**Servo connection for robot tool changers**

**Who and why**
- Integrators whose robots swap servo-driven tools, such as welding guns. They need motor and encoder cables to part and rejoin without a fitter.
- Product: a servo module in two halves, one on each side of the tool changer. Volume: 200 pairs a year.

**Circuits**
- Motor: three phases, earth, two brake leads and shield; 13 A, 500 V AC.
- Encoder: 15 lines including screen, at least two spares; 3 A, 30 V DC.
- Earth and screen connect first and part last. The drive is off during changes.
- A parked tool takes 6 V for its encoder from an M12 A-coded five-way plug. No exposed contact may then be live.

**Must fit**
- Cable plugs: MIL-DTL-5015 shell 20, inserts 20-15 and 20-29.
- Changer, each side: a seat 90 mm wide facing the other half. Two M6 holes 75 mm apart, tightened to 12 N m; two 6 mm dowel holes 57 mm apart, 1.5 mm outward of the screw line. The changer's flank is 8 mm outward of that line. Keep clear of an 80 mm radius centred 77.5 mm inward.
- Locked, the seats are 22.5 mm apart, aligned within 0.2 mm.

**Targets**
- Length 180 mm; coupled thickness 115 mm; reach from screw line to connector ends 160 mm.
- Pair: 3 kg at most.
- Force pushing the changer apart: 80 N at most.
- Cable pull: 100 N, any direction.
- -25 to 60 °C, coolant splash and weld spatter while coupled.
- 200,000 couplings.
- Creepage to IEC 60664-1, pollution degree 2 (5.0 mm). Robot side passes the IEC 60529 finger.

**Cost**
- Factory cost €900 a pair; one-off tooling €10,000 in total.

**Our means**
- A mid-sized automation supplier with machining, sheet-metal, printing and assembly shops. Regular suppliers cover castings, mouldings, stampings, rubber, springs, plating and catalogue parts.

**Design reasoning**

## What crosses the gap

Seven motor ways and at least 17 encoder ways have to meet in one straight move. The changer aligns the halves, so the module needs no guide or latch. It must tolerate the changer's 0.2 mm plus its own play.

The worst outside load is the cable pull at the end of the longest connector, about 143 mm from the screw line. If it pries the half off its seat, the far edge of the ledge is the pivot, 6.8 mm beyond the screws. The screws then share 100 × 150 / 6.8 = 2.2 kN, or 1.1 kN each. At 12 N m each is preloaded to about 12 / (0.2 × 0.006) = 10 kN, so two screws are enough.

## Two circuits inside one envelope

| Choice | Taken | Alternative | Why it loses |
|---|---|---|---|
| Contact blocks | side by side, 83 mm apart | one outward of the other | another 35 mm well takes the reach from 143 to 178 mm; limit 160 |
| Cable connectors | on the outer side | on the backs | shells stand 23.3 mm off each back: 102.5 + 46.6 = 149 mm; limit 115 |
| Contacts | pins butting on spring plungers | pins in sockets | 26 sockets would have to float to take up the misalignment |
| Housings | milled aluminium | die-cast | dies for two housings and two covers would, by my estimate, cost well over the €10,000 |

A 4 mm aluminium wall separates motor and encoder wiring. Spring contacts go on the robot side, which can be live, because they can hide in deep holes. The parked tool carries the fixed pins. Its battery leads run straight to two receptacle terminals that do not cross the joint, so no pin is live.

The signal block has 19 ways: 15 used, four spare.

The signal receptacle stands on a 25 mm spacer. Its coupling nut then turns above the battery socket's 13.5 mm body, which is only 29.5 mm away between centres. The robot half carries the same spacer without that need.

## Keeping 13 A out of a 0.4 mm spring

A plain spring plunger may pass current through its spring. Here that would be 13 A / 0.126 mm² = 103 A/mm², which would ruin it. So the spring pushes a zirconia ball against a 30° slant on the plunger's tail. The ball wedges the plunger against the barrel wall, and the current goes plunger to barrel.

- Power spring: 0.4 mm wire, 2.9 mm mean diameter, 8 coils. Rate = 70,000 × 0.4⁴ / (8 × 2.9³ × 8) = 1.15 N/mm.
- Fitted 1.5 mm short and pushed 2 mm further, it gives 4.0 N, and 4.0 × tan 30° = 2.3 N sideways.
- The signal spring gives 1.1 N by the same sum.
- Whole joint: 7 × 4.0 + 19 × 1.1, plus 0.9 N for the longer centre pins, is about 50 N.

Plungers can travel 4 mm and use 2, or 2.6 at the centre, so the changer's plates seat before anything bottoms.

## Earth first, fingers out, 500 V apart

Each block's centre pin is 0.6 mm longer than the rest: earth in one, screen in the other. Power plungers rest 2 mm below the block face and signal plungers 1 mm.

Live power pins sit 8.2 mm apart. With 4 mm collars on a flat face, only 4.2 mm of surface would separate them, which fails. Sinking them 3.5 mm into 5 mm counterbores gives 2 × (0.5 + 3.0) + 3.2 = 10.2 mm between phases and 6.7 mm to earth.

The power blocks are PEI, which resists flame and heat. The signal blocks see 30 V and stay in cheaper acetal.

## Aluminium plates in aluminium housings

An aluminium plate carries both blocks in each half. In acetal, over the 140 mm between end dowels, it would outgrow the housing by 140 × 86e-6 × 40 = 0.48 mm, and on a cold parked tool it would miss the alignment, as the check below shows. The signal end is fixed by dowels in round holes and the power end has slots with 0.6 mm each way, so that the hole spacing cannot bind. Both halves are fixed at the same end, so their contacts move together.

Six M4 screws clamp each plate by its rim onto a land in the housing. Rim and land are left bare of anodising, which earths the plate.

Contact force pushes each block backward. A retaining ring in front passes it to the plate, then to the housing, the ledge and the changer.

## Sealing a joint that opens

A V-ring on each robot-side block lands on the floor of a 35 mm well in the tool plate. It works at a height of 0.5 + 5.5 = 6.0 mm, its nominal value. The tool's retaining ring would break that floor, so it lies deeper, in a pocket with a 30 mm mouth. An undercut of 33.5 mm lets it be spread there.

O-rings seal the blocks, squeezed 0.29 mm. Sponge sheet seals plates and covers, 1.5 mm pressed to 1.0.

## Pieces and how 200 pairs a year are made

| Pieces | Material | Process | What it asks of the shape |
|---|---|---|---|
| Housings, covers, spacers | 6061-T6, black anodised | milled | round inside corners; masked threads and earth seats |
| Plates | 6061-T6, black anodised | milled from sheet | screw notches open to the edge; rim masked for earth |
| Blocks | PEI, acetal | turned, then drilled and reamed | standard grooves; counterbores from the front |
| Barrels | brass C260, gilt | turned | thin rim to roll; cross hole for plating |
| Plungers, pins | brass C360, gilt | turned; plunger teeth and slant milled | short overhang |
| Springs | stainless 304 | coiled | closed ends |
| Gaskets | NBR sheet, sponge | cut from sheet | wide webs |

Steel housings are out. The tool housing holds about 220 cm³ of metal, 0.6 kg in aluminium and 1.7 kg in steel, so two in steel would pass 3 kg alone.

Bought: receptacles, battery socket, retaining rings, V-rings, O-rings, balls, dowels, terminals, shrink sleeves, screws and lock washers.

## Order of assembly

1. Load each barrel with spring, ball and plunger; roll its rim.
2. Solder contacts to their wires, thread the wires through the blocks and press the contacts in cold. No soldering heat reaches the plastic.
3. Fit O-rings. Push the robot-side blocks into their plate from behind, then fit their retaining rings. On the tool plate the rings go in first and are held spread while the blocks enter.
4. Press dowels into the housings and screw down the earth leads.
5. Screw down plates on gaskets. Screw the battery socket, with its leads on, into the loose tool cover.
6. Lead wires through covers and spacers, slip on the shrink sleeves, solder the receptacles, shrink the sleeves on down to the inserts, then screw everything down.
7. Stretch on the V-rings; test continuity, also from each plate to earth, and insulation.

## Check against the brief

- **Circuits, plugs, battery:** met; 7 and 19 ways, 15 encoder lines and four spares. The spares end unwired at the blocks, as 15 lines and two battery leads fill the tool's 17-way receptacle. No battery terminal crosses the joint.
- **Earth and screen first:** met, by 0.6 mm.
- **Changer interface:** met in holes, ledge width and gap: two 11 mm ledges leave 22.5 - 22 = 0.5 mm between faces. Clearance is still missing: the housing's wall lies exactly on the changer's flank and the ledge's hollow on the 80 mm radius, so both must be cut back before release.
- **Alignment:** the drawn sizes allow it with the halves up to nearly 60 degrees apart. Tolerances on the places of holes, bores and wells draw on the same spare and must still be added up. Play adds up to 0.2 + 2 × (0.05 + 0.06) = 0.42 mm; the V-ring lip has 0.5 mm and the tightest pin 0.75 mm, of which the blocks' turning play takes about 0.2 mm more. A parked tool that is colder shifts the far wall of its power well by (41.5 + 17.5) × 24e-6 = 0.0014 mm a degree, measured from midway between the ledge dowels, so the lip's spare 0.08 mm lasts to nearly 60 degrees. With acetal plates the same wall would shift by about 129 × 110e-6 - 70 × 24e-6 = 0.0125 mm a degree, and the spare would be gone at about 6 degrees. The aluminium adds about 0.2 kg, which the 3 kg allows.
- **Size:** met; 160 of 180 long, 102.5 of 115 coupled, 143 of 160 mm reach.
- **Mass:** 2.8 kg of 3 is specified, which is what the pieces add up to; leads, screens and sleeves have yet to be added.
- **Parting force:** 50 N from the contacts; the V-rings' share is to be tested.
- **Cable pull:** met; 1.1 kN against 10 kN at each mounting screw, and about 100 × 68 / 42 = 160 N on the cover's far pair, where one M4 of class 8.8 has a proof load of 5.1 kN.
- **Temperature:** plates and housings are of one alloy and grow alike. The acetal signal blocks outgrow their seats in the plates by 29.5 × 86e-6 × 40 = 0.10 mm, with 0.12 mm of play, so their fit is to be tested hot. Contact heating, perhaps 0.8 W each, is to be tested.
- **Creepage:** missed in the receptacles that the brief fixes: their solder cups stand 7.1 - 2.4 = 4.7 mm apart and 4.2 mm from the shell. Each joint there therefore gets an adhesive-lined shrink sleeve that reaches down to the insert; whether the adhesive seals against the insert's rubber is to be tested. The pins are as close on the inserts' front faces, where no sleeve reaches. That stays open: the buyer must say whether the plug seals there or another insert may be used. Met in the blocks, where the least is 8.2 - 3.0 = 5.2 mm, between the tails behind the power blocks; the tool's power face has about 5.9 mm to the retaining ring. From the live tails to the earthed tool plate, the block's back alone gives 14.4 - 8.2 - 1.5 = 4.7 mm, which is too little, so the block stands 1.5 mm out behind the plate and makes it 6.2 mm. Creepage holds only on clean faces, and parted contacts are open to dirt, so the manual calls for brushing them, with the drive locked off. The brief asks for splash and spatter only while coupled. Where they reach the parted faces, brushing alone is not enough at 500 V: there the manual requires the integrator to add a lid on the tool's stand and a cap for the idle robot side, to which the buyer has yet to agree.
- **Finger probe:** to be tested; I expect 0.9 mm clear at the power contacts and 0.7 mm at the signals.
- **Splash and spatter:** to be tested. The battery socket is open while coupled and needs a screw cap, which isn't in the model yet.
- **200,000 couplings:** to be tested for wear.
- **Cost and tooling:** not costed; both must be worked out before release. Machining without moulds or casting dies, PEI in two blocks only and catalogue seals serve them.

Weak spots I accept:
- The tool blocks have only about 0.5 mm of full diameter in their plate.
- The ledge's hollowed edge leaves 0.85 mm beside the screw counterbores and 1.0 mm beside the dowels, which therefore get a light press. Cutting that edge back for clearance will thin both.

design.py (build123d, millimetres) builds the pieces and their assembly, and ends with product, the parts list, where each made piece names the folder of its shop programs. Its other words: bodies: what moves as one, the first standing still; joins: how the copies of a body hold; joints: a tree, each at 0 in the pose drawn; after: joints that move first; flexible: thin and springy; stops: copies that meet at the end of a range; followers: pushed along until they touch; springs: their two ends; cables: drawn only; order: each copy with the way it comes from, and how far; show: about six seconds of the product at work; stands: false if it is held, hung or bolted down; mounted: what a wall, door or bench holds; comes_out: pulls right out; bends: pressed aside as the other moves; part_of: the larger machine; yearly: how many are made in a year; spec: the ratings, loads, sizes and flows of such a product; turn: leaves its place by turning. Part 1 of 2:

FILE: design.py
"""Servo module pair for a robot tool changer: a master half with spring contacts, a tool half with fixed pins."""
from math import cos, radians, sin, sqrt, tan
from types import SimpleNamespace as Sizes

from build123d import *


def circle_of(count, radius, start=0):
    angles = [radians(start + 360 * i / count) for i in range(count)]
    return [(radius * cos(a), radius * sin(a)) for a in angles]


def corners(length, width, x=0):
    return [(x + i * length / 2, j * width / 2) for i, j in ((1, 1), (-1, 1), (-1, -1), (1, -1))]


# A half has its mating face on z = 0 and its ledge toward +y; hand is the end of x that carries the signals.
MASTER = Sizes(name="Master", body="master", thick=56, hand=-1, well=1.2, ring_floor=1.2, ring=25, lug=4.8, block_face=5.3)
TOOL = Sizes(name="Tool", body="tool", thick=46, hand=1, well=5.5, ring_floor=8, ring=24, lug=4.4, block_face=-5.5)
HALVES = (MASTER, TOOL)

# Motor circuit 13 A on AWG 14, encoder circuit 3 A on AWG 22, both fused in the drive.
# The centre contacts meet first: earth, and the encoder's screen. recess keeps the plungers from the IEC 60529 finger.
# pinout gives each way its terminal in the receptacle, one wire to a cup, or None if it is spare
POWER = Sizes(name="Power", end=-1, pattern=[(0, 0)] + circle_of(6, 8.2, 90),
              hole=5.5, seat=26, recess=2, bore=4.3, guide=6, nose=3.8, grooves=4, vent=1.5,
              ball=4, spring_hole=3.5, spring=3.3, spring_wire=0.4, coils=8,
              tip=4, tip_round=0.4, collar=5, sink=3.5, shank=3.2, tail=3, cup=2.3, wire=2.6,
              receptacle_x=42.5, insert=[(0, 0)] + circle_of(6, 7.1), contact=2.4, contact_recess=3,
              pinout=(0, 5, 4, 3, 2, 1, 6))
SIGNAL = Sizes(name="Signal", end=1, pattern=[(0, 0)] + circle_of(8, 5.3, 90) + circle_of(10, 9.5, 90),
               hole=3.2, seat=21.5, recess=1, bore=2, guide=4, nose=1.6, grooves=1, vent=1,
               ball=1.8, spring_hole=1.6, spring=1.5, spring_wire=0.2, coils=20,
               tip=1.4, tip_round=0.5, collar=2.8, sink=0, shank=2.3, tail=2, cup=1.2, wire=1.3,
               receptacle_x=36.5, insert=circle_of(5, 4.3, 90) + circle_of(12, 9.5, 90), contact=1.6, contact_recess=8,
               pinout=(2, 3, None, 8, 1, 0, 4, 14, None, 11, 10, 9, 7, 6, 5, 16, None, None, 12))
CIRCUITS = (POWER, SIGNAL)

# Screws, lock washers and their blind tapped holes; the plate's recess limits those for the cover
M4 = Sizes(d=4, pitch=0.7, core=3.3, clear=4.5, thread=7.3, drilled=8.4, screw=16, short_screw=10, long_screw=20, washer=1.2)
M4_DEEP = Sizes(**vars(M4) | {"thread": 12.5, "drilled": 14.5})
M3 = Sizes(d=3, pitch=0.5, core=2.5, clear=3.4, thread=6.7, drilled=7.5, screw=10, long_screw=35, washer=1)

# Housing
LENGTH, SEAM_Y, MOUNT_Y = 160, -34.5, 32.5
LEDGE_LENGTH, LEDGE_Y, LEDGE_RADIUS, LEDGE_TIP, RELIEF = 89, 38, 80, 3, 6.4
RELIEFS = [(side * (LEDGE_LENGTH + RELIEF) / 2, MOUNT_Y) for side in (-1, 1)]
LEDGE_THICK, RELIEF_DEPTH = 11, 11.5
MOUNT_HOLES, MOUNT_HOLE, MOUNT_BORE, MOUNT_BORE_DEPTH = [(-37.5, 40.5), (37.5, 40.5)], 6.6, 10.5, 6.5  # for ISO 4762 M6
LEDGE_DOWELS, LEDGE_DOWEL, LEDGE_DOWEL_LENGTH = [(-28.5, 39), (28.5, 39)], 6, 12
LEDGE_DOWEL_OUT, LEDGE_PRESS = 5, 0.01  # a light fit beside the hollowed edge
FLOOR, DIVIDER = 2.5, 4
ROOM_LENGTH, ROOM_WIDTH, ROOM_Y, ROOM_CORNER = 62, 40, 3.5, 9  # wiring compartments
SHELF, SHELF_DEPTH, EARTH_X, EARTH_YS = 14, 23, 9.5, (-2, 14)  # the earth screws' shelf in the power compartment
LUG_EYE, LUG_THICK, LUG_LENGTH, LUG_BARREL, LUG_TURN = 8, 0.8, 12, 3.6, 45  # their ring terminals
WINDOW_STARTS, WINDOW_END, WINDOW_TOP, WINDOW_CORNER = (28, 6), 62, 18, 6.5  # power, signal
WINDOW_DEPTH = -SEAM_Y - ROOM_WIDTH / 2 + ROOM_Y + ROOM_CORNER

# Fitting plate
PLATE_LENGTH, PLATE_WIDTH, PLATE_CORNER, PLATE_PLAY, EDGE = 149, 55, 5, 0.15, 0.5
PLATE_SLACK = 0.6  # lengthwise, at the plate's ends and in its dowel slots
PLATE_THICK, PLATE_LAND = 14, 0.9  # it is clamped on a land round its gasket, bare metal on both sides for earth
SCREW_X, SCREW_Y, MID_SCREW_X, NOTCH, NOTCH_DEPTH = 70, 22.5, 23.3, 9, 6
GASKET_NOTCH = 6.2  # the gasket's room round the plate's screws
PLATE_DOWELS, PLATE_DOWEL, PLATE_DOWEL_LENGTH = [(-SCREW_X, 0), (SCREW_X, 0), (SCREW_X, 13)], 4, 24
DOWEL_SLIP, DOWEL_PRESS, DOWEL_HOLE_DEPTH = 4.1, 0.02, 25
WELL, WELL_CORNER, BLOCK_X = 35, 5, 41.5
GASKET, GASKET_GAP = 1, 0.8  # rubber under the flanges, free and squeezed
SPONGE, SPONGE_GAP, SPONGE_PLAY = 1.5, 1, 0.1  # sponge under plates and covers: free, squeezed, play in its bed
RECESS_DEPTH = PLATE_THICK + SPONGE_GAP

# Contact blocks
BLOCK, BLOCK_PLAY, BLOCK_END_PLAY, BLOCK_EDGE = 25, 0.12, 0.15, 0.3
RING_GROOVE_DEPTH, RING_GROOVE_WIDTH, RING_THICK, RING_TURN = 0.55, 1.3, 1.2, 225  # DIN 471, shafts of 24 and 25
RING_BACK, RING_OFFSET, RING_LUG_WIDTH, RING_EYE, RING_EYE_Y, RING_SPLIT = 3, 0.4, 10, 2, 2.8, 1
RING_POCKET = 30  # sinks the tool's retaining ring under the V-ring's seat, inside the free lip
RING_ROOM, RING_ROOM_HEIGHT = 33.5, 1.5  # undercut in which that ring is spread: DIN 471 asks 33.2
BLOCK_FLANGE, BLOCK_FLATS, KEY_OFFSET, SEAT_DEPTH = 31, 29.5, 0.35, 12  # flats off centre: a block fits one way round
SEAT_LENGTH, SEAT_WIDTH, SEAT_CORNER = 32, BLOCK_FLATS + BLOCK_PLAY, 7
TOOL_BLOCK_LENGTH = 10  # stands 1.5 out behind the plate: creepage 6.2 from the live tails
O_RING, CORD, GLAND, GLAND_DEPTH, GLAND_MOUTH, GLAND_LEAD = 24.5, 1.5, 27.3, 2.5, 28.1, 0.7  # lead-in of 30 degrees
BLOCK_STEP = 27.1  # pushes the O-ring past the lead-in
BLOCK_LEAD, BLOCK_LEAD_ANGLE, BLOCK_LEAD_ROUND = 0.8, 20, 0.5  # lead-in from the groove onto the O-ring's seat, after ISO 3601-2
V_RING_BORE, V_RING_HUB, V_RING_LIP, V_RING_HEIGHT = 23.5, 32.5, 31, 7.5  # VA-25, stretched on; it works at a height of 6 +-0.8, its lip spread to 34
V_RING_RIM, V_RING_NECK, V_RING_ROOT, V_RING_HINGE, V_RING_TIP = 3.5, 26.5, 4, 4.7, 0.4

# Contacts
PRESS, BARB, UNDERCUT, UNDERCUT_WIDTH, LEAD_IN, STEM = 0.04, 0.08, 0.2, 1.1, 0.8, 5.5
SLIDE_PLAY, RIM_PLAY, BARREL_PLAY, LAND_ROUND = 0.05, 0.1, 0.1, 0.1
BARREL_FLOOR, SPRING_FITTED, SPRING_FREE, RIM, RIM_WALL, RIM_NECK = 1, 9.5, 11, 0.3, 0.35, 0.5
NOSE_LENGTH, SLANT, CROWN, GROOVE_PITCH, GROOVE_DEPTH = 4.5, 30, 0.1, 0.8, 0.25
STROKE, EARTH_LEAD, TRAVEL = 2, 0.6, 4
COLLAR, PIN_HEAD, PIN_NECK, TAIL_OUT, CUP_DEPTH = 0.5, 2, 2.8, 4.5, 3.5
COUPLED_GAP = 0.5  # between the mating faces when the changer is locked

# Cover and spacer
COVER_THICK, COVER_BEVEL, COVER_INSET, COVER_LUG = 19.5, 1.5, 4, 10
COVER_WALL, HOLLOW_DEPTH, HOLLOW_CORNER, COVER_LAND = 6, 10.5, 12.5, 1.5
WINDOW_Y = (COVER_WALL - WINDOW_TOP) / 2
SPACER, SPACER_CORNER = 25, 2
PORT, SPACER_O_RING, SPACER_GLAND, SPACER_GLAND_DEPTH = 29.5, 32, 35, 1.15

# Battery socket: IEC 61076-2-101, M12 x 1 female, A-coded, five ways
BATTERY_X, M12_THREAD, M12_INSERT, M12_BODY, M12_COLLAR, M12_MOUTH, M12_FLOOR = 66, 12, 8, 14.5, 18, 13.5, 5
M12_FLATS, M12_COLLAR_HEIGHT, M12_CORD, M12_GLAND, M12_GLAND_DEPTH = 17, 2.5, 1, 16.5, 0.8  # spanner flats and O-ring
BATTERY_THREAD, BATTERY_STEM, BATTERY_TERMINALS = 14, 9, (15, 13)  # M14 x 1 stem; what it feeds in the tool's receptacle
M12_PATTERN, M12_CONTACT = [(0, 0)] + circle_of(4, 2.5, 45), 1.1
M12_KEYWAY, M12_KEYWAY_DEPTH = 1.7, 1.2  # groove for the plug's key, at 45 degrees to the contacts

# Receptacles: MIL-DTL-5015 shell 20, 1 1/4-18 UNEF, inserts 20-15 and 20-29
FLANGE, FLANGE_THICK, FLANGE_CORNER, FLANGE_PITCH = 38.1, 3.2, 4, 29.4
SHELL_THREAD, SHELL_PITCH, SHELL_ROOT, SHELL_BORE, SHELL_FRONT = 31.75, 25.4 / 18, 30.3, 27.8, 22.5
THREAD_START, THREAD_TURNS = 5.5, 11
SHELL_REAR, SHELL_BACK, INSERT, INSERT_FACE, SOLDER_CUP = 28.6, 8, 25, 6, 3.5

OPENING, SPINE, APPROACH = 90, 53, 20


def plate_screws(half):
    return corners(2 * SCREW_X, 2 * SCREW_Y) + [(c.end * half.hand * MID_SCREW_X, c.end * SCREW_Y) for c in CIRCUITS]


def cover_screws(half):
    return corners(LENGTH - 2 * COVER_INSET, half.thick - 2 * COVER_INSET)


def port_x(half, circuit):
    return half.hand * circuit.end * circuit.receptacle_x


def flange_screws(x=0):
    return corners(FLANGE_PITCH, FLANGE_PITCH, x)


# Pockets are (x, y, length, width, corner radius).
def rooms(half, shelf=0):
    return [(half.hand * c.end * (DIVIDER + ROOM_LENGTH + less) / 2, -c.end * ROOM_Y, ROOM_LENGTH - less, ROOM_WIDTH, ROOM_CORNER)
            for c, less in zip(CIRCUITS, (shelf, 0))]


def windows(half):
    return [(half.hand * c.end * (start + WINDOW_END) / 2, WINDOW_Y, WINDOW_END - start,
             half.thick - COVER_WALL - WINDOW_TOP, WINDOW_CORNER) for c, start in zip(CIRCUITS, WINDOW_STARTS)]


def hollows(half):
    length = (LENGTH - DIVIDER) / 2 - COVER_WALL
    return [(c.end * (DIVIDER + length) / 2, 0, length, half.thick - 2 * COVER_WALL, HOLLOW_CORNER) for c in CIRCUITS]


def gasket_bed(half, play=0):
    land = COVER_LAND + play
    return 0, 0, LENGTH - 2 * land, half.thick - 2 * land, HOLLOW_CORNER + COVER_WALL - land


def plate_outline(grow=0):
    return 0, 0, PLATE_LENGTH + 2 * grow, PLATE_WIDTH + 2 * grow, PLATE_CORNER + grow


def notch(x, y, corner=True, width=NOTCH):
    """Room round a screw, open to the long edge, and at a corner to the end too."""
    reach_x, reach_y = width * corner * x / abs(x), width * y / abs(y)
    return x + reach_x / 2, y + reach_y / 2, width + abs(reach_x), 2 * width, width / 2 - EDGE


def plate_notches(half, width=NOTCH):
    return [notch(x, y, abs(x) == SCREW_X, width) for x, y in plate_screws(half)]


def plate_slots(half):  # the power end's dowels hold the plate crosswise only
    return [(x, y, PLATE_DOWEL + 2 * PLATE_SLACK, DOWEL_SLIP, PLATE_DOWEL / 2) for x, y in PLATE_DOWELS if x * half.hand < 0]


def earth_holes(half):
    return [(-half.hand * EARTH_X, y) for y in EARTH_YS]


def block_length(half, circuit):
    return circuit.seat + STEM if half is MASTER else TOOL_BLOCK_LENGTH


def counterbores(half, circuit):
    """Places, diameter and depth: round the spring contacts, and round the motor's live pins, where they make the creepage 10.2, and 6.7 to earth."""
    return (circuit.pattern, circuit.hole, circuit.seat) if half is MASTER else (circuit.pattern[1:], circuit.collar, circuit.sink)


# Heights in a spring contact, from the shoulder on which its barrel sits
def rim_z(circuit):
    return circuit.seat - circuit.recess - NOSE_LENGTH


def ball_over(circuit, hole):
    return sqrt(circuit.ball ** 2 - hole ** 2) / 2


def ball_z(circuit):
    return BARREL_FLOOR + SPRING_FITTED + ball_over(circuit, circuit.spring - 2 * circuit.spring_wire)


def stop_z(circuit):
    return ball_z(circuit) - TRAVEL - ball_over(circuit, circuit.spring_hole)


def vent_z(circuit):
    return BARREL_FLOOR + circuit.vent


RECESS = (0, 0, PLATE_LENGTH + 2 * PLATE_SLACK, *plate_outline(PLATE_PLAY)[3:])
RECESS_BED = plate_outline(-PLATE_LAND)
BLOCK_PLACES = [(-BLOCK_X, 0), (BLOCK_X, 0)]
SEATS = [(x, y + KEY_OFFSET, SEAT_LENGTH, SEAT_WIDTH, SEAT_CORNER) for x, y in BLOCK_PLACES]
LUG_MOUTH = Pos(0, -LUG_LENGTH, (LUG_BARREL + LUG_THICK) / 2) * Rot(X=90)
ON_BASE = (Align.CENTER, Align.CENTER, Align.MIN)
HANGING = (Align.CENTER, Align.CENTER, Align.MAX)


def seam(half):
    return Plane((0, SEAM_Y, -half.thick / 2), x_dir=(1, 0, 0), z_dir=(0, -1, 0))


def cut_pockets(plane, pockets, depth):
    with BuildSketch(plane) as outlines:
        for x, y, *size in pockets:
            with Locations((x, y)):
                RectangleRounded(*size)
    extrude(outlines.sketch, -depth, mode=Mode.SUBTRACT)


def drill(plane, places, d, depth):
    with Locations(plane), Locations(*places):
        Cylinder(d / 2, depth, align=HANGING, mode=Mode.SUBTRACT)


def tap(plane, places, thread):
    drill(plane, places, thread.core, thread.drilled)
    drill(plane, places, thread.d, thread.thread)


def turn(*profile):
    """Revolves a section of (diameter, z) points about z."""
    with BuildSketch(Plane.XZ) as section:
        Polygon(*[(d / 2, z) for d, z in profile], align=None)
    revolve(section.sketch, Axis.Z)


def level(z):
    return Plane.XY.offset(z)


def top_face(piece):
    return piece.faces().sort_by(Axis.Z)[-1]


def well_outline():
    """Round, with one corner for the lugs of the retaining ring."""
    with BuildSketch() as outline:
        Circle(WELL / 2)
        Rectangle(WELL / 2, WELL / 2, align=Align.MAX)
        fillet(outline.vertices().sort_by_distance((-WELL, -WELL, 0))[0], WELL_CORNER)
    return outline.sketch


def make_housing(half):
    with BuildPart() as housing:
        with BuildSketch() as ledge:  # hollowed to clear the changer's lock
            Rectangle(LEDGE_LENGTH, LEDGE_RADIUS, align=(Align.CENTER, Align.MIN))
            with Locations((0, LEDGE_Y + LEDGE_RADIUS)):
                Circle(LEDGE_RADIUS, mode=Mode.SUBTRACT)
            fillet(ledge.vertices().group_by(Axis.Y)[-1], LEDGE_TIP)
        extrude(amount=-LEDGE_THICK)
        with Locations((0, SEAM_Y)):
            Box(LENGTH, MOUNT_Y - SEAM_Y, half.thick, align=(Align.CENTER, Align.MIN, Align.MAX))
        drill(Plane.XY, RELIEFS, RELIEF, RELIEF_DEPTH)
        cut_pockets(Plane.XY, [RECESS], PLATE_THICK)
        cut_pockets(Plane.XY, [RECESS_BED], RECESS_DEPTH)
        cut_pockets(Plane.XY, rooms(half), SHELF_DEPTH)
        cut_pockets(Plane.XY, rooms(half, SHELF), half.thick - FLOOR)
        tap(level(-SHELF_DEPTH), earth_holes(half), M4_DEEP)
        cut_pockets(seam(half), windows(half), WINDOW_DEPTH)
        tap(level(-RECESS_DEPTH), plate_screws(half), M4_DEEP)
        tap(seam(half), cover_screws(half), M4)
        drill(Plane.XY, PLATE_DOWELS, PLATE_DOWEL - DOWEL_PRESS, DOWEL_HOLE_DEPTH)
        drill(Plane.XY, LEDGE_DOWELS, LEDGE_DOWEL - LEDGE_PRESS, LEDGE_THICK)
        with Locations(*MOUNT_HOLES):
            CounterBoreHole(MOUNT_HOLE / 2, MOUNT_BORE / 2, MOUNT_BORE_DEPTH)
    return housing.part


def make_plate(half):
    well = well_outline()
    with BuildPart() as plate:
        with BuildSketch():
            RectangleRounded(PLATE_LENGTH, PLATE_WIDTH, PLATE_CORNER)
        extrude(amount=-PLATE_THICK)
        with BuildSketch(), Locations(*BLOCK_PLACES):
            add(well)
        extrude(amount=-half.well, mode=Mode.SUBTRACT)
        chamfer(top_face(plate).edges(), EDGE)
        cut_pockets(Plane.XY, plate_notches(half), NOTCH_DEPTH)
        cut_pockets(level(-SEAT_DEPTH), SEATS, PLATE_THICK - SEAT_DEPTH)
        if half is TOOL:
            drill(Plane.XY, BLOCK_PLACES, RING_POCKET, half.ring_floor)
            drill(level(RING_ROOM_HEIGHT - half.ring_floor), BLOCK_PLACES, RING_ROOM, RING_ROOM_HEIGHT)
        with Locations(Pos(Z=-SEAT_DEPTH) * Rot(X=180)), Locations(*BLOCK_PLACES):
            CounterBoreHole(BLOCK / 2, GLAND / 2, GLAND_DEPTH)
            Cone(GLAND / 2, GLAND_MOUTH / 2, GLAND_LEAD, align=HANGING, mode=Mode.SUBTRACT)
        drill(Plane.XY, plate_screws(half), M4.clear, PLATE_THICK)
        drill(Plane.XY, PLATE_DOWELS, DOWEL_SLIP, PLATE_THICK)
        cut_pockets(Plane.XY, plate_slots(half), PLATE_THICK)
    return plate.part


def make_cover(half):
    outside = level(COVER_THICK)
    with BuildPart() as cover:
        Box(LENGTH, half.thick, COVER_THICK, align=ON_BASE)
        chamfer(top_face(cover).edges().filter_by(Axis.X), COVER_BEVEL)
        cut_pockets(outside, [notch(x, y) for x, y in cover_screws(half)], COVER_THICK - COVER_LUG)
        cut_pockets(level(SPONGE_GAP), [gasket_bed(half)], SPONGE_GAP)
        cut_pockets(level(HOLLOW_DEPTH), hollows(half), HOLLOW_DEPTH)
        drill(outside, cover_screws(half), M4.clear, COVER_THICK)
        for circuit in CIRCUITS:
            drill(outside, [(port_x(half, circuit), 0)], PORT, COVER_THICK)
            tap(outside, flange_screws(port_x(half, circuit)), M3)
        if half is TOOL:
            drill(outside, [(BATTERY_X, 0)], BATTERY_THREAD, COVER_THICK)
            drill(outside, [(BATTERY_X, 0)], M12_GLAND, M12_GLAND_DEPTH)
    return cover.part


def flange_outline(corner, bore):
    with BuildSketch() as outline:
        RectangleRounded(FLANGE, FLANGE, corner)
        Circle(bore / 2, mode=Mode.SUBTRACT)
        with Locations(*flange_screws()):
            Circle(M3.clear / 2, mode=Mode.SUBTRACT)
    return outline.sketch


def make_spacer():
    with BuildPart() as spacer:
        extrude(flange_outline(SPACER_CORNER, PORT), SPACER)
        drill(level(SPACER_GLAND_DEPTH), [(0, 0)], SPACER_GLAND, SPACER_GLAND_DEPTH)
    return spacer.part


def make_flange_gasket():
    with BuildPart() as gasket:
        extrude(flange_outline(FLANGE_CORNER, PORT), GASKET)
    return gasket.part


def make_cover_gasket(half):
    with BuildPart() as gasket:
        with BuildSketch():
            RectangleRounded(*gasket_bed(half, SPONGE_PLAY)[2:])
        extrude(amount=SPONGE)
        cut_pockets(level(SPONGE), hollows(half), SPONGE)
    return gasket.part


def make_plate_gasket():  # turned over for the master half
    with BuildPart() as gasket:
        with BuildSketch():
            RectangleRounded(*plate_outline(-PLATE_LAND - SPONGE_PLAY)[2:])
        extrude(amount=SPONGE)
        cut_pockets(level(SPONGE), rooms(TOOL) + plate_notches(TOOL, GASKET_NOTCH), SPONGE)
        dowels = sorted({(side * x, y) for x, y in PLATE_DOWELS for side in (-1, 1)})
        drill(level(SPONGE), dowels, DOWEL_SLIP, SPONGE)
    return gasket.part


def block_profile(half, circuit):
    """The outside of a block, from its face at z = 0 to its back."""
    d, nose, root = BLOCK - BLOCK_PLAY, half.ring - BLOCK_PLAY, half.ring - 2 * RING_GROOVE_DEPTH
    groove, flange = RING_THICK - half.ring_floor - half.block_face, -SEAT_DEPTH - BLOCK_END_PLAY - half.block_face
    groove_end, foot = groove - RING_GROOVE_WIDTH, d - 2 * BLOCK_LEAD * tan(radians(BLOCK_LEAD_ANGLE))
    return [(nose - 2 * BLOCK_EDGE, 0), (nose, -BLOCK_EDGE), (nose, groove), (root, groove),
            (root, groove_end), (foot, groove_end), (d, groove_end - BLOCK_LEAD),
            (d, flange + GLAND_LEAD), (BLOCK_STEP, flange + GLAND_LEAD), (BLOCK_STEP, flange),
            (BLOCK_FLANGE, flange), (BLOCK_FLANGE, -block_length(half, circuit))]


def make_block(half, circuit):
    profile, length = block_profile(half, circuit), block_length(half, circuit)
    crest = profile[6][1]  # of the O-ring's lead-in
    with BuildPart() as block:
        turn((0, 0), *profile, (0, -length))
        fillet(min(block.edges(), key=lambda edge: abs(edge.center().Z - crest)), BLOCK_LEAD_ROUND)
        with Locations((0, KEY_OFFSET)):
            Box(SEAT_LENGTH, BLOCK_FLATS, length, align=HANGING, mode=Mode.INTERSECT)
        drill(Plane.XY, circuit.pattern, circuit.shank, length)
        if half is MASTER or circuit.sink:
            drill(Plane.XY, *counterbores(half, circuit))
    return block.part


def stem(circuit, length):
    """A contact below its shoulder: solder tail, press fit, barb, and the undercut into which the block's plastic springs back."""
    d, root = circuit.shank + PRESS, circuit.shank - UNDERCUT
    return [(0, -length - TAIL_OUT), (circuit.tail, -length - TAIL_OUT), (circuit.tail, -length), (d, LEAD_IN - length),
            (d, -UNDERCUT_WIDTH - LEAD_IN), (circuit.shank + BARB, -UNDERCUT_WIDTH), (root, -UNDERCUT_WIDTH), (root, 0)]


def make_barrel(circuit):  # its rim is rolled over the plunger, and it is pressed in by the shoulder round that rim
    d, neck, rim = circuit.hole - BARREL_PLAY, circuit.bore + 2 * RIM_WALL, rim_z(circuit)
    with BuildPart() as barrel:
        turn(*stem(circuit, STEM), (d, 0), (d, rim - RIM_NECK), (neck, rim - RIM_NECK), (neck, rim), (circuit.bore, rim + RIM), (0, rim + RIM))
        drill(level(rim + RIM), [(0, 0)], circuit.nose + RIM_PLAY, RIM)
        drill(level(rim), [(0, 0)], circuit.bore, rim - stop_z(circuit))
        drill(level(rim), [(0, 0)], circuit.spring_hole, rim - BARREL_FLOOR)
        drill(level(CUP_DEPTH - STEM - TAIL_OUT), [(0, 0)], circuit.cup, CUP_DEPTH)
        drill(Plane.XZ.offset(d), [(0, vent_z(circuit))], circuit.vent, 2 * d)  # lets the plating baths through the bore
    return barrel.part


def make_ball(circuit):
    with BuildPart() as ball:
        Sphere(circuit.ball / 2)
    return ball.part


def slant(circuit):
    """The plunger's tail, by which the ball wedges it flat against the barrel's wall: the current bypasses the spring."""
    return level(ball_z(circuit) - rim_z(circuit)).rotated((0, -SLANT, 0)).offset(circuit.ball / 2)


def tip_grooves(circuit):
    return [GROOVE_PITCH * (i - (circuit.grooves - 1) / 2) for i in range(circuit.grooves)]


def make_plunger(circuit):
    with BuildPart() as plunger:
        Cylinder((circuit.bore - SLIDE_PLAY) / 2, circuit.guide, align=HANGING)
        fillet(plunger.edges().filter_by(GeomType.CIRCLE), LAND_ROUND)
        split(bisect_by=slant(circuit))
        Cylinder(circuit.nose / 2, NOSE_LENGTH, align=ON_BASE)
        chamfer(top_face(plunger).edges(), CROWN)
        for plane in (Plane.XZ, Plane.YZ):  # crossed vees leave teeth that bite through films
            with BuildSketch(plane), Locations(*[(x, NOSE_LENGTH) for x in tip_grooves(circuit)]):
                RegularPolygon(GROOVE_DEPTH, 4)
            extrude(amount=circuit.nose, both=True, mode=Mode.SUBTRACT)
    return plunger.part


def make_spring(circuit):
    with BuildPart() as spring:
        Cylinder(circuit.spring / 2, SPRING_FITTED, align=ON_BASE)
        Hole(circuit.spring / 2 - circuit.spring_wire)
    return spring.part


def pin_sizes(circuit, earth):
    """How far a fixed pin's collar is sunk in the block, the collar's diameter, and the pin's height from there."""
    sink = 0 if earth else circuit.sink
    proud = COUPLED_GAP - TOOL.block_face - MASTER.block_face + circuit.recess + STROKE + EARTH_LEAD * earth
    return sink, circuit.tip if sink else circuit.collar, sink + proud


def make_pin(circuit, earth=False):
    sink, collar, height = pin_sizes(circuit, earth)
    neck = [(PIN_NECK, COLLAR), (PIN_NECK, height - PIN_HEAD), (circuit.tip, height - PIN_HEAD)] if sink else [(circuit.tip, COLLAR)]
    with BuildPart() as pin:
        turn(*stem(circuit, TOOL_BLOCK_LENGTH - sink), (collar, 0), (collar, COLLAR), *neck, (circuit.tip, height), (0, height))
        fillet(top_face(pin).edges(), circuit.tip_round)
        drill(level(CUP_DEPTH + sink - TOOL_BLOCK_LENGTH - TAIL_OUT), [(0, 0)], circuit.cup, CUP_DEPTH)
    return pin.part


def make_shell():
    crests = [point for i in range(THREAD_TURNS) for point in
              ((SHELL_ROOT, THREAD_START + i * SHELL_PITCH), (SHELL_THREAD, THREAD_START + (i + 0.3) * SHELL_PITCH),
               (SHELL_THREAD, THREAD_START + (i + 0.5) * SHELL_PITCH), (SHELL_ROOT, THREAD_START + (i + 0.8) * SHELL_PITCH))]
    with BuildPart() as shell:
        turn((INSERT, -SHELL_BACK), (SHELL_REAR, -SHELL_BACK), (SHELL_REAR, 0), (SHELL_ROOT, 0),
             *crests,  # the thread as rings
             (SHELL_ROOT, SHELL_FRONT), (SHELL_BORE, SHELL_FRONT), (SHELL_BORE, INSERT_FACE), (INSERT, INSERT_FACE))
        extrude(flange_outline(FLANGE_CORNER, INSERT), FLANGE_THICK)
        with Locations((0, SHELL_BORE / 2, INSERT_FACE)):
            Box(1.6, 2, SHELL_FRONT - INSERT_FACE - 1.5, align=ON_BASE)  # key
    return shell.part


def make_insert(half, circuit):
    face = INSERT_FACE if half is MASTER else SHELL_FRONT - EDGE
    with BuildPart() as insert:
        turn((0, -SHELL_BACK), (INSERT, -SHELL_BACK), (INSERT, face), (0, face))
        with Locations(level(face)), Locations(*circuit.insert):
            CounterSinkHole(circuit.contact / 2, circuit.contact * 0.8)
    return insert.part


def make_contacts(half, circuit):
    tip = SHELL_FRONT - circuit.contact_recess if half is MASTER else INSERT_FACE  # sockets end at their floors
    with BuildPart() as contacts:
        with BuildSketch(level(tip)), Locations(*circuit.insert):
            Circle(circuit.contact / 2)
        extrude(amount=-tip - SHELL_BACK - SOLDER_CUP)
        fillet(contacts.edges().group_by(Axis.Z)[-1], circuit.contact * 0.4)
    return contacts.part


def make_battery_socket():
    with BuildPart() as socket:
        turn((M12_INSERT, -BATTERY_STEM), (BATTERY_THREAD, -BATTERY_STEM), (BATTERY_THREAD, 0), (M12_COLLAR, 0),
             (M12_COLLAR, M12_COLLAR_HEIGHT), (M12_BODY, M12_COLLAR_HEIGHT), (M12_BODY, M12_MOUTH), (M12_THREAD, M12_MOUTH),
             (M12_THREAD, M12_FLOOR), (M12_INSERT, M12_FLOOR))
        Box(M12_FLATS, 2 * M12_COLLAR, 3 * M12_MOUTH, mode=Mode.INTERSECT)
        chamfer(top_face(socket).outer_wire().edges(), EDGE)
    return socket.part


def make_battery_insert():
    with BuildPart() as insert:
        turn((0, -BATTERY_STEM), (M12_INSERT, -BATTERY_STEM), (M12_INSERT, M12_MOUTH - EDGE), (0, M12_MOUTH - EDGE))
        drill(level(M12_MOUTH), M12_PATTERN, M12_CONTACT, M12_MOUTH + BATTERY_STEM)
        with BuildSketch(level(M12_FLOOR)), Locations((0, M12_INSERT / 2)):  # keyway
            SlotOverall(2 * M12_KEYWAY_DEPTH, M12_KEYWAY, rotation=90)
        extrude(amount=M12_MOUTH - M12_FLOOR, mode=Mode.SUBTRACT)
    return insert.part


def make_battery_contacts():
    with BuildPart() as contacts:
        with BuildSketch(level(M12_FLOOR)), Locations(*M12_PATTERN):
            Circle(M12_CONTACT / 2)
        extrude(amount=-M12_FLOOR - BATTERY_STEM - SOLDER_CUP)
    return contacts.part


def make_retaining_ring(half):
    r = half.ring / 2 - RING_GROOVE_DEPTH
    with BuildPart() as ring:
        with BuildSketch():
            Polygon((r / 2, -r), (r + half.lug, -RING_LUG_WIDTH / 2), (r + half.lug, RING_LUG_WIDTH / 2), (r / 2, r), align=None)
            Circle(r + half.lug, mode=Mode.INTERSECT)
            with Locations((-RING_OFFSET, 0)):
                Circle(r + RING_BACK - RING_OFFSET)
            Circle(r, mode=Mode.SUBTRACT)
            Rectangle(WELL, RING_SPLIT, align=(Align.MIN, Align.CENTER), mode=Mode.SUBTRACT)
            with Locations(*[(sqrt((r + half.lug / 2) ** 2 - y ** 2), y) for y in (-RING_EYE_Y, RING_EYE_Y)]):
                Circle(RING_EYE / 2, mode=Mode.SUBTRACT)
        extrude(amount=RING_THICK)
    return ring.part


def make_v_ring():
    """Its hub holds on a master block by its own tension. Coupled, only its lip touches the tool half, on the floor of the well."""
    with BuildPart() as ring:
        turn((V_RING_BORE, 0), (V_RING_HUB, 0), (V_RING_HUB, V_RING_RIM), (V_RING_NECK, V_RING_ROOT),
             (V_RING_LIP + V_RING_TIP, V_RING_HEIGHT - V_RING_TIP), (V_RING_LIP, V_RING_HEIGHT), (V_RING_BORE, V_RING_HINGE))
    return ring.part


def make_o_ring(bore, cord):
    with BuildPart() as ring:
        Torus((bore + cord) / 2, cord / 2)
    return ring.part


def make_screw(thread, length):  # ISO 4762
    d, head = thread.d, 1.5 * thread.d + 1
    with BuildPart() as screw:
        turn((0, -length), (0.75 * d, -length), (d, d / 8 - length), (d, 0), (head, 0), (head, 0.9 * d), (0.9 * head, d), (0, d))
        with BuildSketch(level(d)):
            RegularPolygon((d + 2) / 4, 6, major_radius=False)
        extrude(amount=-0.55 * d, mode=Mode.SUBTRACT)
    return screw.part


def make_lock_washer(thread):  # DIN 7980, pressed flat and without its split
    bore, outside = thread.d + 0.1, 1.4 * thread.d + 1.4
    with BuildPart() as washer:
        turn((bore, 0), (outside, 0), (outside, thread.washer), (bore, thread.washer))
    return washer.part


def make_ring_terminal():
    with BuildPart() as lug:
        with BuildSketch():
            Circle(LUG_EYE / 2)
            Rectangle(LUG_BARREL, LUG_LENGTH, align=(Align.CENTER, Align.MAX))
            Circle(M4.clear / 2, mode=Mode.SUBTRACT)
        extrude(amount=LUG_THICK)
        with Locations(LUG_MOUTH):
            Cylinder(LUG_BARREL / 2, LUG_LENGTH - LUG_EYE, align=HANGING)
    return lug.part


def make_dowel(d, length):
    with BuildPart() as dowel:
        Cylinder(d / 2, length, align=ON_BASE)
        chamfer(dowel.edges().filter_by(GeomType.CIRCLE), d / 10)
    return dowel.part


# Places in the product
def on_face(half, x=0, y=0, z=0):
    return Pos(0, 0, LENGTH / 2) * Rot(Z=half.hand * OPENING / 2) * Rot(Y=-half.hand * 90) * Pos(x, y - SPINE, z)


def on_cover(half, x=0, y=0, z=0):
    return on_face(half) * seam(half).location * Pos(x, y, z)


def on_axis(half, circuit, z):
    return on_face(half, half.hand * circuit.end * BLOCK_X, 0, z)


def in_block(half, circuit, z=0):
    return [on_axis(half, circuit, half.block_face) * Pos(half.hand * x, y, z) for x, y in circuit.pattern]


def on_port(half, circuit, z=0):
    return on_cover(half, port_x(half, circuit), 0, COVER_THICK + z) * Rot(Z=180 if half is MASTER else 0)


def on_flange(half, circuit):
    return on_port(half, circuit, GASKET_GAP + SPACER * (circuit is SIGNAL))


def on_shelf(half, z=0):
    return [on_face(half, x, y, z - SHELF_DEPTH) * Rot(Z=-half.hand * LUG_TURN) for x, y in earth_holes(half)]


def each(piece, places):
    return [place * piece for place in places]


def plate_fasteners(z):
    return [on_face(h, x, y, z - RECESS_DEPTH) for h in HALVES for x, y in plate_screws(h)]


def earth_fasteners(z):
    return [place for h in HALVES for place in on_shelf(h, z)]


def flange_fasteners(circuits, z):
    return [on_flange(h, c) * Pos(x, y, z) for h in HALVES for c in circuits for x, y in flange_screws()]

if __name__ == "__main__":
    squeezed, sponge_squeezed = (GASKET_GAP - GASKET) / 2, (SPONGE_GAP - SPONGE) / 2
    shell = make_shell()
    assembly = Compound(children=[
        on_face(TOOL) * make_housing(TOOL),  # Tool housing-1
        on_face(MASTER) * make_housing(MASTER),  # Master housing-1
        on_face(MASTER) * make_plate(MASTER),  # Master plate-1
        on_face(TOOL) * make_plate(TOOL),  # Tool plate-1
        on_cover(MASTER) * make_cover(MASTER),  # Master cover-1
        on_cover(TOOL) * make_cover(TOOL),  # Tool cover-1
        *each(make_spacer(), [on_port(h, SIGNAL) for h in HALVES]),  # Spacer
        *each(make_o_ring(SPACER_O_RING, CORD), [on_port(h, SIGNAL, SPACER_GLAND_DEPTH / 2) for h in HALVES]),  # Spacer O-ring
        on_axis(MASTER, POWER, MASTER.block_face) * make_block(MASTER, POWER),  # Master power block-1
        on_axis(MASTER, SIGNAL, MASTER.block_face) * make_block(MASTER, SIGNAL),  # Master signal block-1
        on_axis(TOOL, POWER, TOOL.block_face) * make_block(TOOL, POWER),  # Tool power block-1
        on_axis(TOOL, SIGNAL, TOOL.block_face) * make_block(TOOL, SIGNAL),  # Tool signal block-1
        *each(make_barrel(POWER), in_block(MASTER, POWER, -POWER.seat)),  # Power barrel
        *each(make_barrel(SIGNAL), in_block(MASTER, SIGNAL, -SIGNAL.seat)),  # Signal barrel
        *each(make_spring(POWER), in_block(MASTER, POWER, BARREL_FLOOR - POWER.seat)),  # Power spring
        *each(make_spring(SIGNAL), in_block(MASTER, SIGNAL, BARREL_FLOOR - SIGNAL.seat)),  # Signal spring
        *each(make_ball(POWER), in_block(MASTER, POWER, ball_z(POWER) - POWER.seat)),  # Power ball
        *each(make_ball(SIGNAL), in_block(MASTER, SIGNAL, ball_z(SIGNAL) - SIGNAL.seat)),  # Signal ball
        *each(make_plunger(POWER), in_block(MASTER, POWER, rim_z(POWER) - POWER.seat)),  # Power plunger
        *each(make_plunger(SIGNAL), in_block(MASTER, SIGNAL, rim_z(SIGNAL) - SIGNAL.seat)),  # Signal plunger
        in_block(TOOL, POWER)[0] * make_pin(POWER, earth=True),  # Power earth pin-1
        in_block(TOOL, SIGNAL)[0] * make_pin(SIGNAL, earth=True),  # Signal earth pin-1
        *each(make_pin(POWER), in_block(TOOL, POWER, -POWER.sink)[1:]),  # Power pin
        *each(make_pin(SIGNAL), in_block(TOOL, SIGNAL)[1:]),  # Signal pin
        *each(make_retaining_ring(MASTER), [on_axis(MASTER, c, -MASTER.ring_floor) * Rot(Z=RING_TURN) for c in CIRCUITS]),  # Master retaining ring
        *each(make_retaining_ring(TOOL), [on_axis(TOOL, c, -TOOL.ring_floor) * Rot(Z=RING_TURN) for c in CIRCUITS]),  # Tool retaining ring
        *each(make_o_ring(O_RING, CORD), [on_axis(h, c, (GLAND_LEAD + GLAND_DEPTH) / 2 - SEAT_DEPTH) for h in HALVES for c in CIRCUITS]),  # O-ring
        *each(make_v_ring(), [on_axis(MASTER, c, RING_THICK - MASTER.well) for c in CIRCUITS]),  # V-ring
        *each(make_plate_gasket(), [on_face(h, z=SPONGE_GAP / 2 - RECESS_DEPTH) * Rot(Y=180 if h is MASTER else 0)
                                    * Pos(Z=-SPONGE / 2) for h in HALVES]),  # Plate gasket
        on_cover(MASTER, z=sponge_squeezed) * make_cover_gasket(MASTER),  # Master cover gasket-1
        on_cover(TOOL, z=sponge_squeezed) * make_cover_gasket(TOOL),  # Tool cover gasket-1
        *each(make_flange_gasket(), [on_flange(h, c) * Pos(Z=squeezed - GASKET_GAP) for h in HALVES for c in CIRCUITS]),  # Flange gasket
        on_flange(MASTER, POWER) * shell,  # Master power receptacle-1
        on_flange(MASTER, POWER) * make_insert(MASTER, POWER),  # Master power insert-1
        on_flange(MASTER, POWER) * make_contacts(MASTER, POWER),  # Master power contacts-1
        on_flange(MASTER, SIGNAL) * shell,  # Master signal receptacle-1
        on_flange(MASTER, SIGNAL) * make_insert(MASTER, SIGNAL),  # Master signal insert-1
        on_flange(MASTER, SIGNAL) * make_contacts(MASTER, SIGNAL),  # Master signal contacts-1
        on_flange(TOOL, POWER) * shell,  # Tool power receptacle-1
        on_flange(TOOL, POWER) * make_insert(TOOL, POWER),  # Tool power insert-1
        on_flange(TOOL, POWER) * make_contacts(TOOL, POWER),  # Tool power contacts-1
        on_flange(TOOL, SIGNAL) * shell,  # Tool signal receptacle-1
        on_flange(TOOL, SIGNAL) * make_insert(TOOL, SIGNAL),  # Tool signal insert-1
        on_flange(TOOL, SIGNAL) * make_contacts(TOOL, SIGNAL),  # Tool signal contacts-1
        on_cover(TOOL, BATTERY_X, 0, COVER_THICK) * make_battery_socket(),  # Battery socket-1
        on_cover(TOOL, BATTERY_X, 0, COVER_THICK) * make_battery_insert(),  # Battery socket insert-1
        on_cover(TOOL, BATTERY_X, 0, COVER_THICK) * make_battery_contacts(),  # Battery socket contacts-1
        on_cover(TOOL, BATTERY_X, 0, COVER_THICK - M12_GLAND_DEPTH / 2) * make_o_ring(BATTERY_THREAD, M12_CORD),  # Socket O-ring-1
        *each(make_dowel(LEDGE_DOWEL, LEDGE_DOWEL_LENGTH),
              [on_face(h, x, y, -LEDGE_THICK - LEDGE_DOWEL_OUT) for h in HALVES for x, y in LEDGE_DOWELS]),  # Ledge dowel
        *each(make_dowel(PLATE_DOWEL, PLATE_DOWEL_LENGTH),
              [on_face(h, x, y, -PLATE_DOWEL_LENGTH) for h in HALVES for x, y in PLATE_DOWELS]),  # Plate dowel
        *each(make_screw(M4, M4.long_screw), plate_fasteners(RECESS_DEPTH - NOTCH_DEPTH)),  # Plate screw
        *each(make_screw(M4, M4.screw), [on_cover(h, x, y, COVER_LUG) for h in HALVES for x, y in cover_screws(h)]),  # Cover screw
        *each(make_ring_terminal(), earth_fasteners(0)),  # Earth terminal
        *each(make_lock_washer(M4), earth_fasteners(LUG_THICK)),  # Earth washer
        *each(make_screw(M4, M4.short_screw), earth_fasteners(LUG_THICK + M4.washer)),  # Earth screw
        *each(make_lock_washer(M3), flange_fasteners(CIRCUITS, FLANGE_THICK)),  # Lock washer
        *each(make_screw(M3, M3.screw), flange_fasteners([POWER], FLANGE_THICK + M3.washer)),  # Flange screw
        *each(make_screw(M3, M3.long_screw), flange_fasteners([SIGNAL], FLANGE_THICK + M3.washer)),  # Spacer screw
    ])


def point(place):
    return list(place.position)


def way(place, sign=1):
    return list(place.z_axis.direction * sign)


PER_HALF = {"Spacer": 1, "Spacer O-ring": 1, "O-ring": 2, "Plate gasket": 1, "Flange gasket": 2, "Ledge dowel": 2,
            "Plate dowel": 3, "Plate screw": 6, "Cover screw": 4, "Lock washer": 8, "Flange screw": 4, "Spacer screw": 4,
            "Earth terminal": 2, "Earth washer": 2, "Earth screw": 2}
RECEPTACLE = {"receptacle": ("#6b6f58 paint", "aluminium"), "insert": ("#34363f plastic", "rubber CR"), "contacts": ("silver", "brass")}


def copies(half, piece):
    """The copies of a piece that belong to one half."""
    if piece not in PER_HALF:
        return [f"{half.name} {piece.lower()}-1"]
    return [f"{piece}-{HALVES.index(half) * PER_HALF[piece] + i + 1}" for i in range(PER_HALF[piece])]


def retaining_rings(half):
    return [f"{half.name} retaining ring-{i}" for i in (1, 2)]


def receptacle(half, circuit):
    return [copy for part in RECEPTACLE for copy in copies(half, f"{circuit.name} {part}")]


# One way through the joint: a spring contact of the master half and the fixed pin that it meets
WAYS = [Sizes(circuit=c, name=f"{c.name.lower()} {i + 1}", seat=seat, barrel=f"{c.name} barrel-{i + 1}",
              spring=f"{c.name} spring-{i + 1}", ball=f"{c.name} ball-{i + 1}", plunger=f"{c.name} plunger-{i + 1}",
              pin=f"{c.name} pin-{i}" if i else f"{c.name} earth pin-1")
        for c in CIRCUITS for i, seat in enumerate(in_block(MASTER, c, BARREL_FLOOR - c.seat))]


# Places that a wire passes, with z along it
def at_cup(half, circuit, index):
    return in_block(half, circuit, -block_length(half, circuit) - TAIL_OUT)[index] * Rot(X=180)


def at_terminal(half, circuit, terminal):  # pin and socket inserts are mirror images
    x, y = circuit.insert[terminal]
    return on_flange(half, circuit) * Pos(half.hand * x, y, -SHELL_BACK - SOLDER_CUP)


def through_window(half, circuit, terminal):
    x, y = circuit.insert[terminal]
    return on_cover(half, port_x(half, circuit) + x, WINDOW_Y + 0.8 * half.hand * y, -COVER_WALL), at_terminal(half, circuit, terminal)


def wire(half, circuit, colour, *places):
    return {"d": circuit.wire, "finish": f"{colour} plastic", "through": [[half.body, point(place), way(place)] for place in places]}


def harness(half, circuit):
    return [wire(half, circuit, "black", at_cup(half, circuit, i), *through_window(half, circuit, terminal))
            for i, terminal in enumerate(circuit.pinout) if terminal is not None and (i or circuit is SIGNAL)]


def earth_leads(half):
    """From receptacle and block to the housing, each under a screw of its own. Plate, cover, spacer and shells are earthed through bare seats and threads."""
    outward, inward = (place * LUG_MOUTH for place in on_shelf(half))
    behind_block = on_axis(half, POWER, -SHELF_DEPTH - LUG_LENGTH) * Pos(half.hand * BLOCK_FLANGE / 2) * Rot(Y=half.hand * LUG_TURN)
    return [wire(half, POWER, "green", outward, *through_window(half, POWER, POWER.pinout[0])),
            wire(half, POWER, "green", at_cup(half, POWER, 0), behind_block, inward * Rot(X=180))]


def battery_leads():
    """Straight to the tool's receptacle, so that no bare pin is live while the tool is parked."""
    return [wire(TOOL, SIGNAL, colour, on_cover(TOOL, BATTERY_X + x, y, COVER_THICK - BATTERY_STEM - SOLDER_CUP) * Rot(X=180),
                 at_terminal(TOOL, SIGNAL, terminal) * Pos(Z=-SPACER), at_terminal(TOOL, SIGNAL, terminal))
            for terminal, (x, y), colour in zip(BATTERY_TERMINALS, M12_PATTERN[2:], ("red", "blue"))]


def build_order(half):
    front, back, side = way(on_face(half)), way(on_face(half), -1), way(on_cover(half))

    def put(names, direction=front):
        return {"put": copies(half, names) if isinstance(names, str) else names, "from": direction, "travel": 45}

    steps = []
    for c, o_ring in zip(CIRCUITS, copies(half, "O-ring")):
        ways = [w for w in WAYS if w.circuit is c]
        if half is MASTER:
            steps += [{"group": w.name, "steps": [{"put": [w.barrel]}, put([w.spring]), put([w.ball]), put([w.plunger])]} for w in ways]
        # Each contact is soldered to its wire first, then threaded in by it and pressed home cold: no heat reaches the block
        contacts = [f"@{w.name}" if half is MASTER else w.pin for w in ways]
        steps += [{"group": f"{half.body} {c.name}", "steps": [{"put": copies(half, f"{c.name} block")}, put(contacts), put([o_ring])]}]
    blocks, rings = [put([f"@{half.body} {c.name}"], back) for c in CIRCUITS], [put(retaining_rings(half))]
    fitting = blocks + rings if half is MASTER else rings + blocks  # the tool's rings are held spread in their undercuts as the blocks go in
    cover = copies(half, "cover")
    if half is TOOL:  # the socket is screwed into the loose cover, its leads soldered on and their far ends free
        socket = ["Battery socket-1", "Battery socket insert-1", "Battery socket contacts-1"]
        steps += [{"group": "tool cover", "steps": [{"put": cover}, put(["Socket O-ring-1"], side), put(socket, side)]}]
        cover = ["@tool cover"]
    return steps + [
        {"group": f"{half.body} plate", "steps": [{"put": copies(half, "plate")}, *fitting]},
        {"group": f"{half.body} half", "steps": [
            {"put": copies(half, "housing")}, put("Ledge dowel", back), put("Plate dowel"),
            put("Earth terminal"), put("Earth washer"), put("Earth screw"), put("Plate gasket"),
            put([f"@{half.body} plate"]), put("Plate screw"), put("cover gasket", side), put(cover, side),
            put("Cover screw", side), put("Spacer O-ring", side), put("Spacer", side), put("Flange gasket", side),
            *[put(receptacle(half, c), side) for c in CIRCUITS],
            put("Lock washer", side), put("Flange screw", side), put("Spacer screw", side),
            *[put(["V-ring-1", "V-ring-2"])] * (half is MASTER)]}]


def made(names, material, finish, **more):
    return {name: {"folder": name.lower().replace(" ", "_").replace("-", "_"), "material": material, "finish": finish, **more} for name in names}


def thread(male, d, pitch, start, end):
    return {"male": male, "d": d, "pitch": pitch, "from": [0, 0, start], "to": [0, 0, end]}


M12_SOCKET = "M12 panel socket, 5-pole female, 60 V 4 A, sealed M14x1 stem"
CLOSED = APPROACH - COUPLED_GAP

product = {
    "name": "Servo module pair for a robot tool changer",
    "yearly": 200,
    "part_of": "robot tool changer",
    "pieces": {
        **made(["Master housing", "Tool housing", "Master plate", "Tool plate", "Master cover", "Tool cover", "Spacer"],
               "aluminium 6061-T6", "black anodised"),
        **made(["Master signal block", "Tool signal block"], "acetal (POM)", "black plastic"),
        **made(["Master power block", "Tool power block"], "PEI", "#3a3420 plastic"),
        **made(["Power barrel", "Signal barrel"], "brass C260", "gold", set=True),
        **made([f"{c.name} {part}" for c in CIRCUITS for part in ("plunger", "pin", "earth pin")], "brass C360", "gold"),
        **made(["Power spring", "Signal spring"], "stainless steel 304", "stainless steel"),
        **made(["Flange gasket"], "rubber NBR", "black rubber"),
        **made(["Plate gasket", "Master cover gasket", "Tool cover gasket"], "foam", "black rubber"),  # closed-cell NBR sponge
        **{f"{h.name} {c.name.lower()} {part}": {
            "bought": f"circular connector MS3102E20-{insert}{gender}", "finish": finish, "material": material}
           for h, gender in zip(HALVES, "PS") for c, insert in zip(CIRCUITS, (15, 29))
           for part, (finish, material) in RECEPTACLE.items()},
        "Battery socket": {"bought": M12_SOCKET, "finish": "nickel", "material": "brass",
                           "threads": [thread(True, BATTERY_THREAD, 1, 0, -BATTERY_STEM), thread(False, M12_THREAD, 1, M12_MOUTH, M12_FLOOR)]},
        "Battery socket insert": {"bought": M12_SOCKET, "finish": "black plastic", "material": "PA6"},
        "Battery socket contacts": {"bought": M12_SOCKET, "finish": "gold", "material": "brass"},
        **{f"{h.name} retaining ring": {"bought": f"circlip DIN 471 {h.ring}x{RING_THICK}", "finish": "#9a9070 paint",
                                        "material": "spring steel", "flexible": True} for h in HALVES},
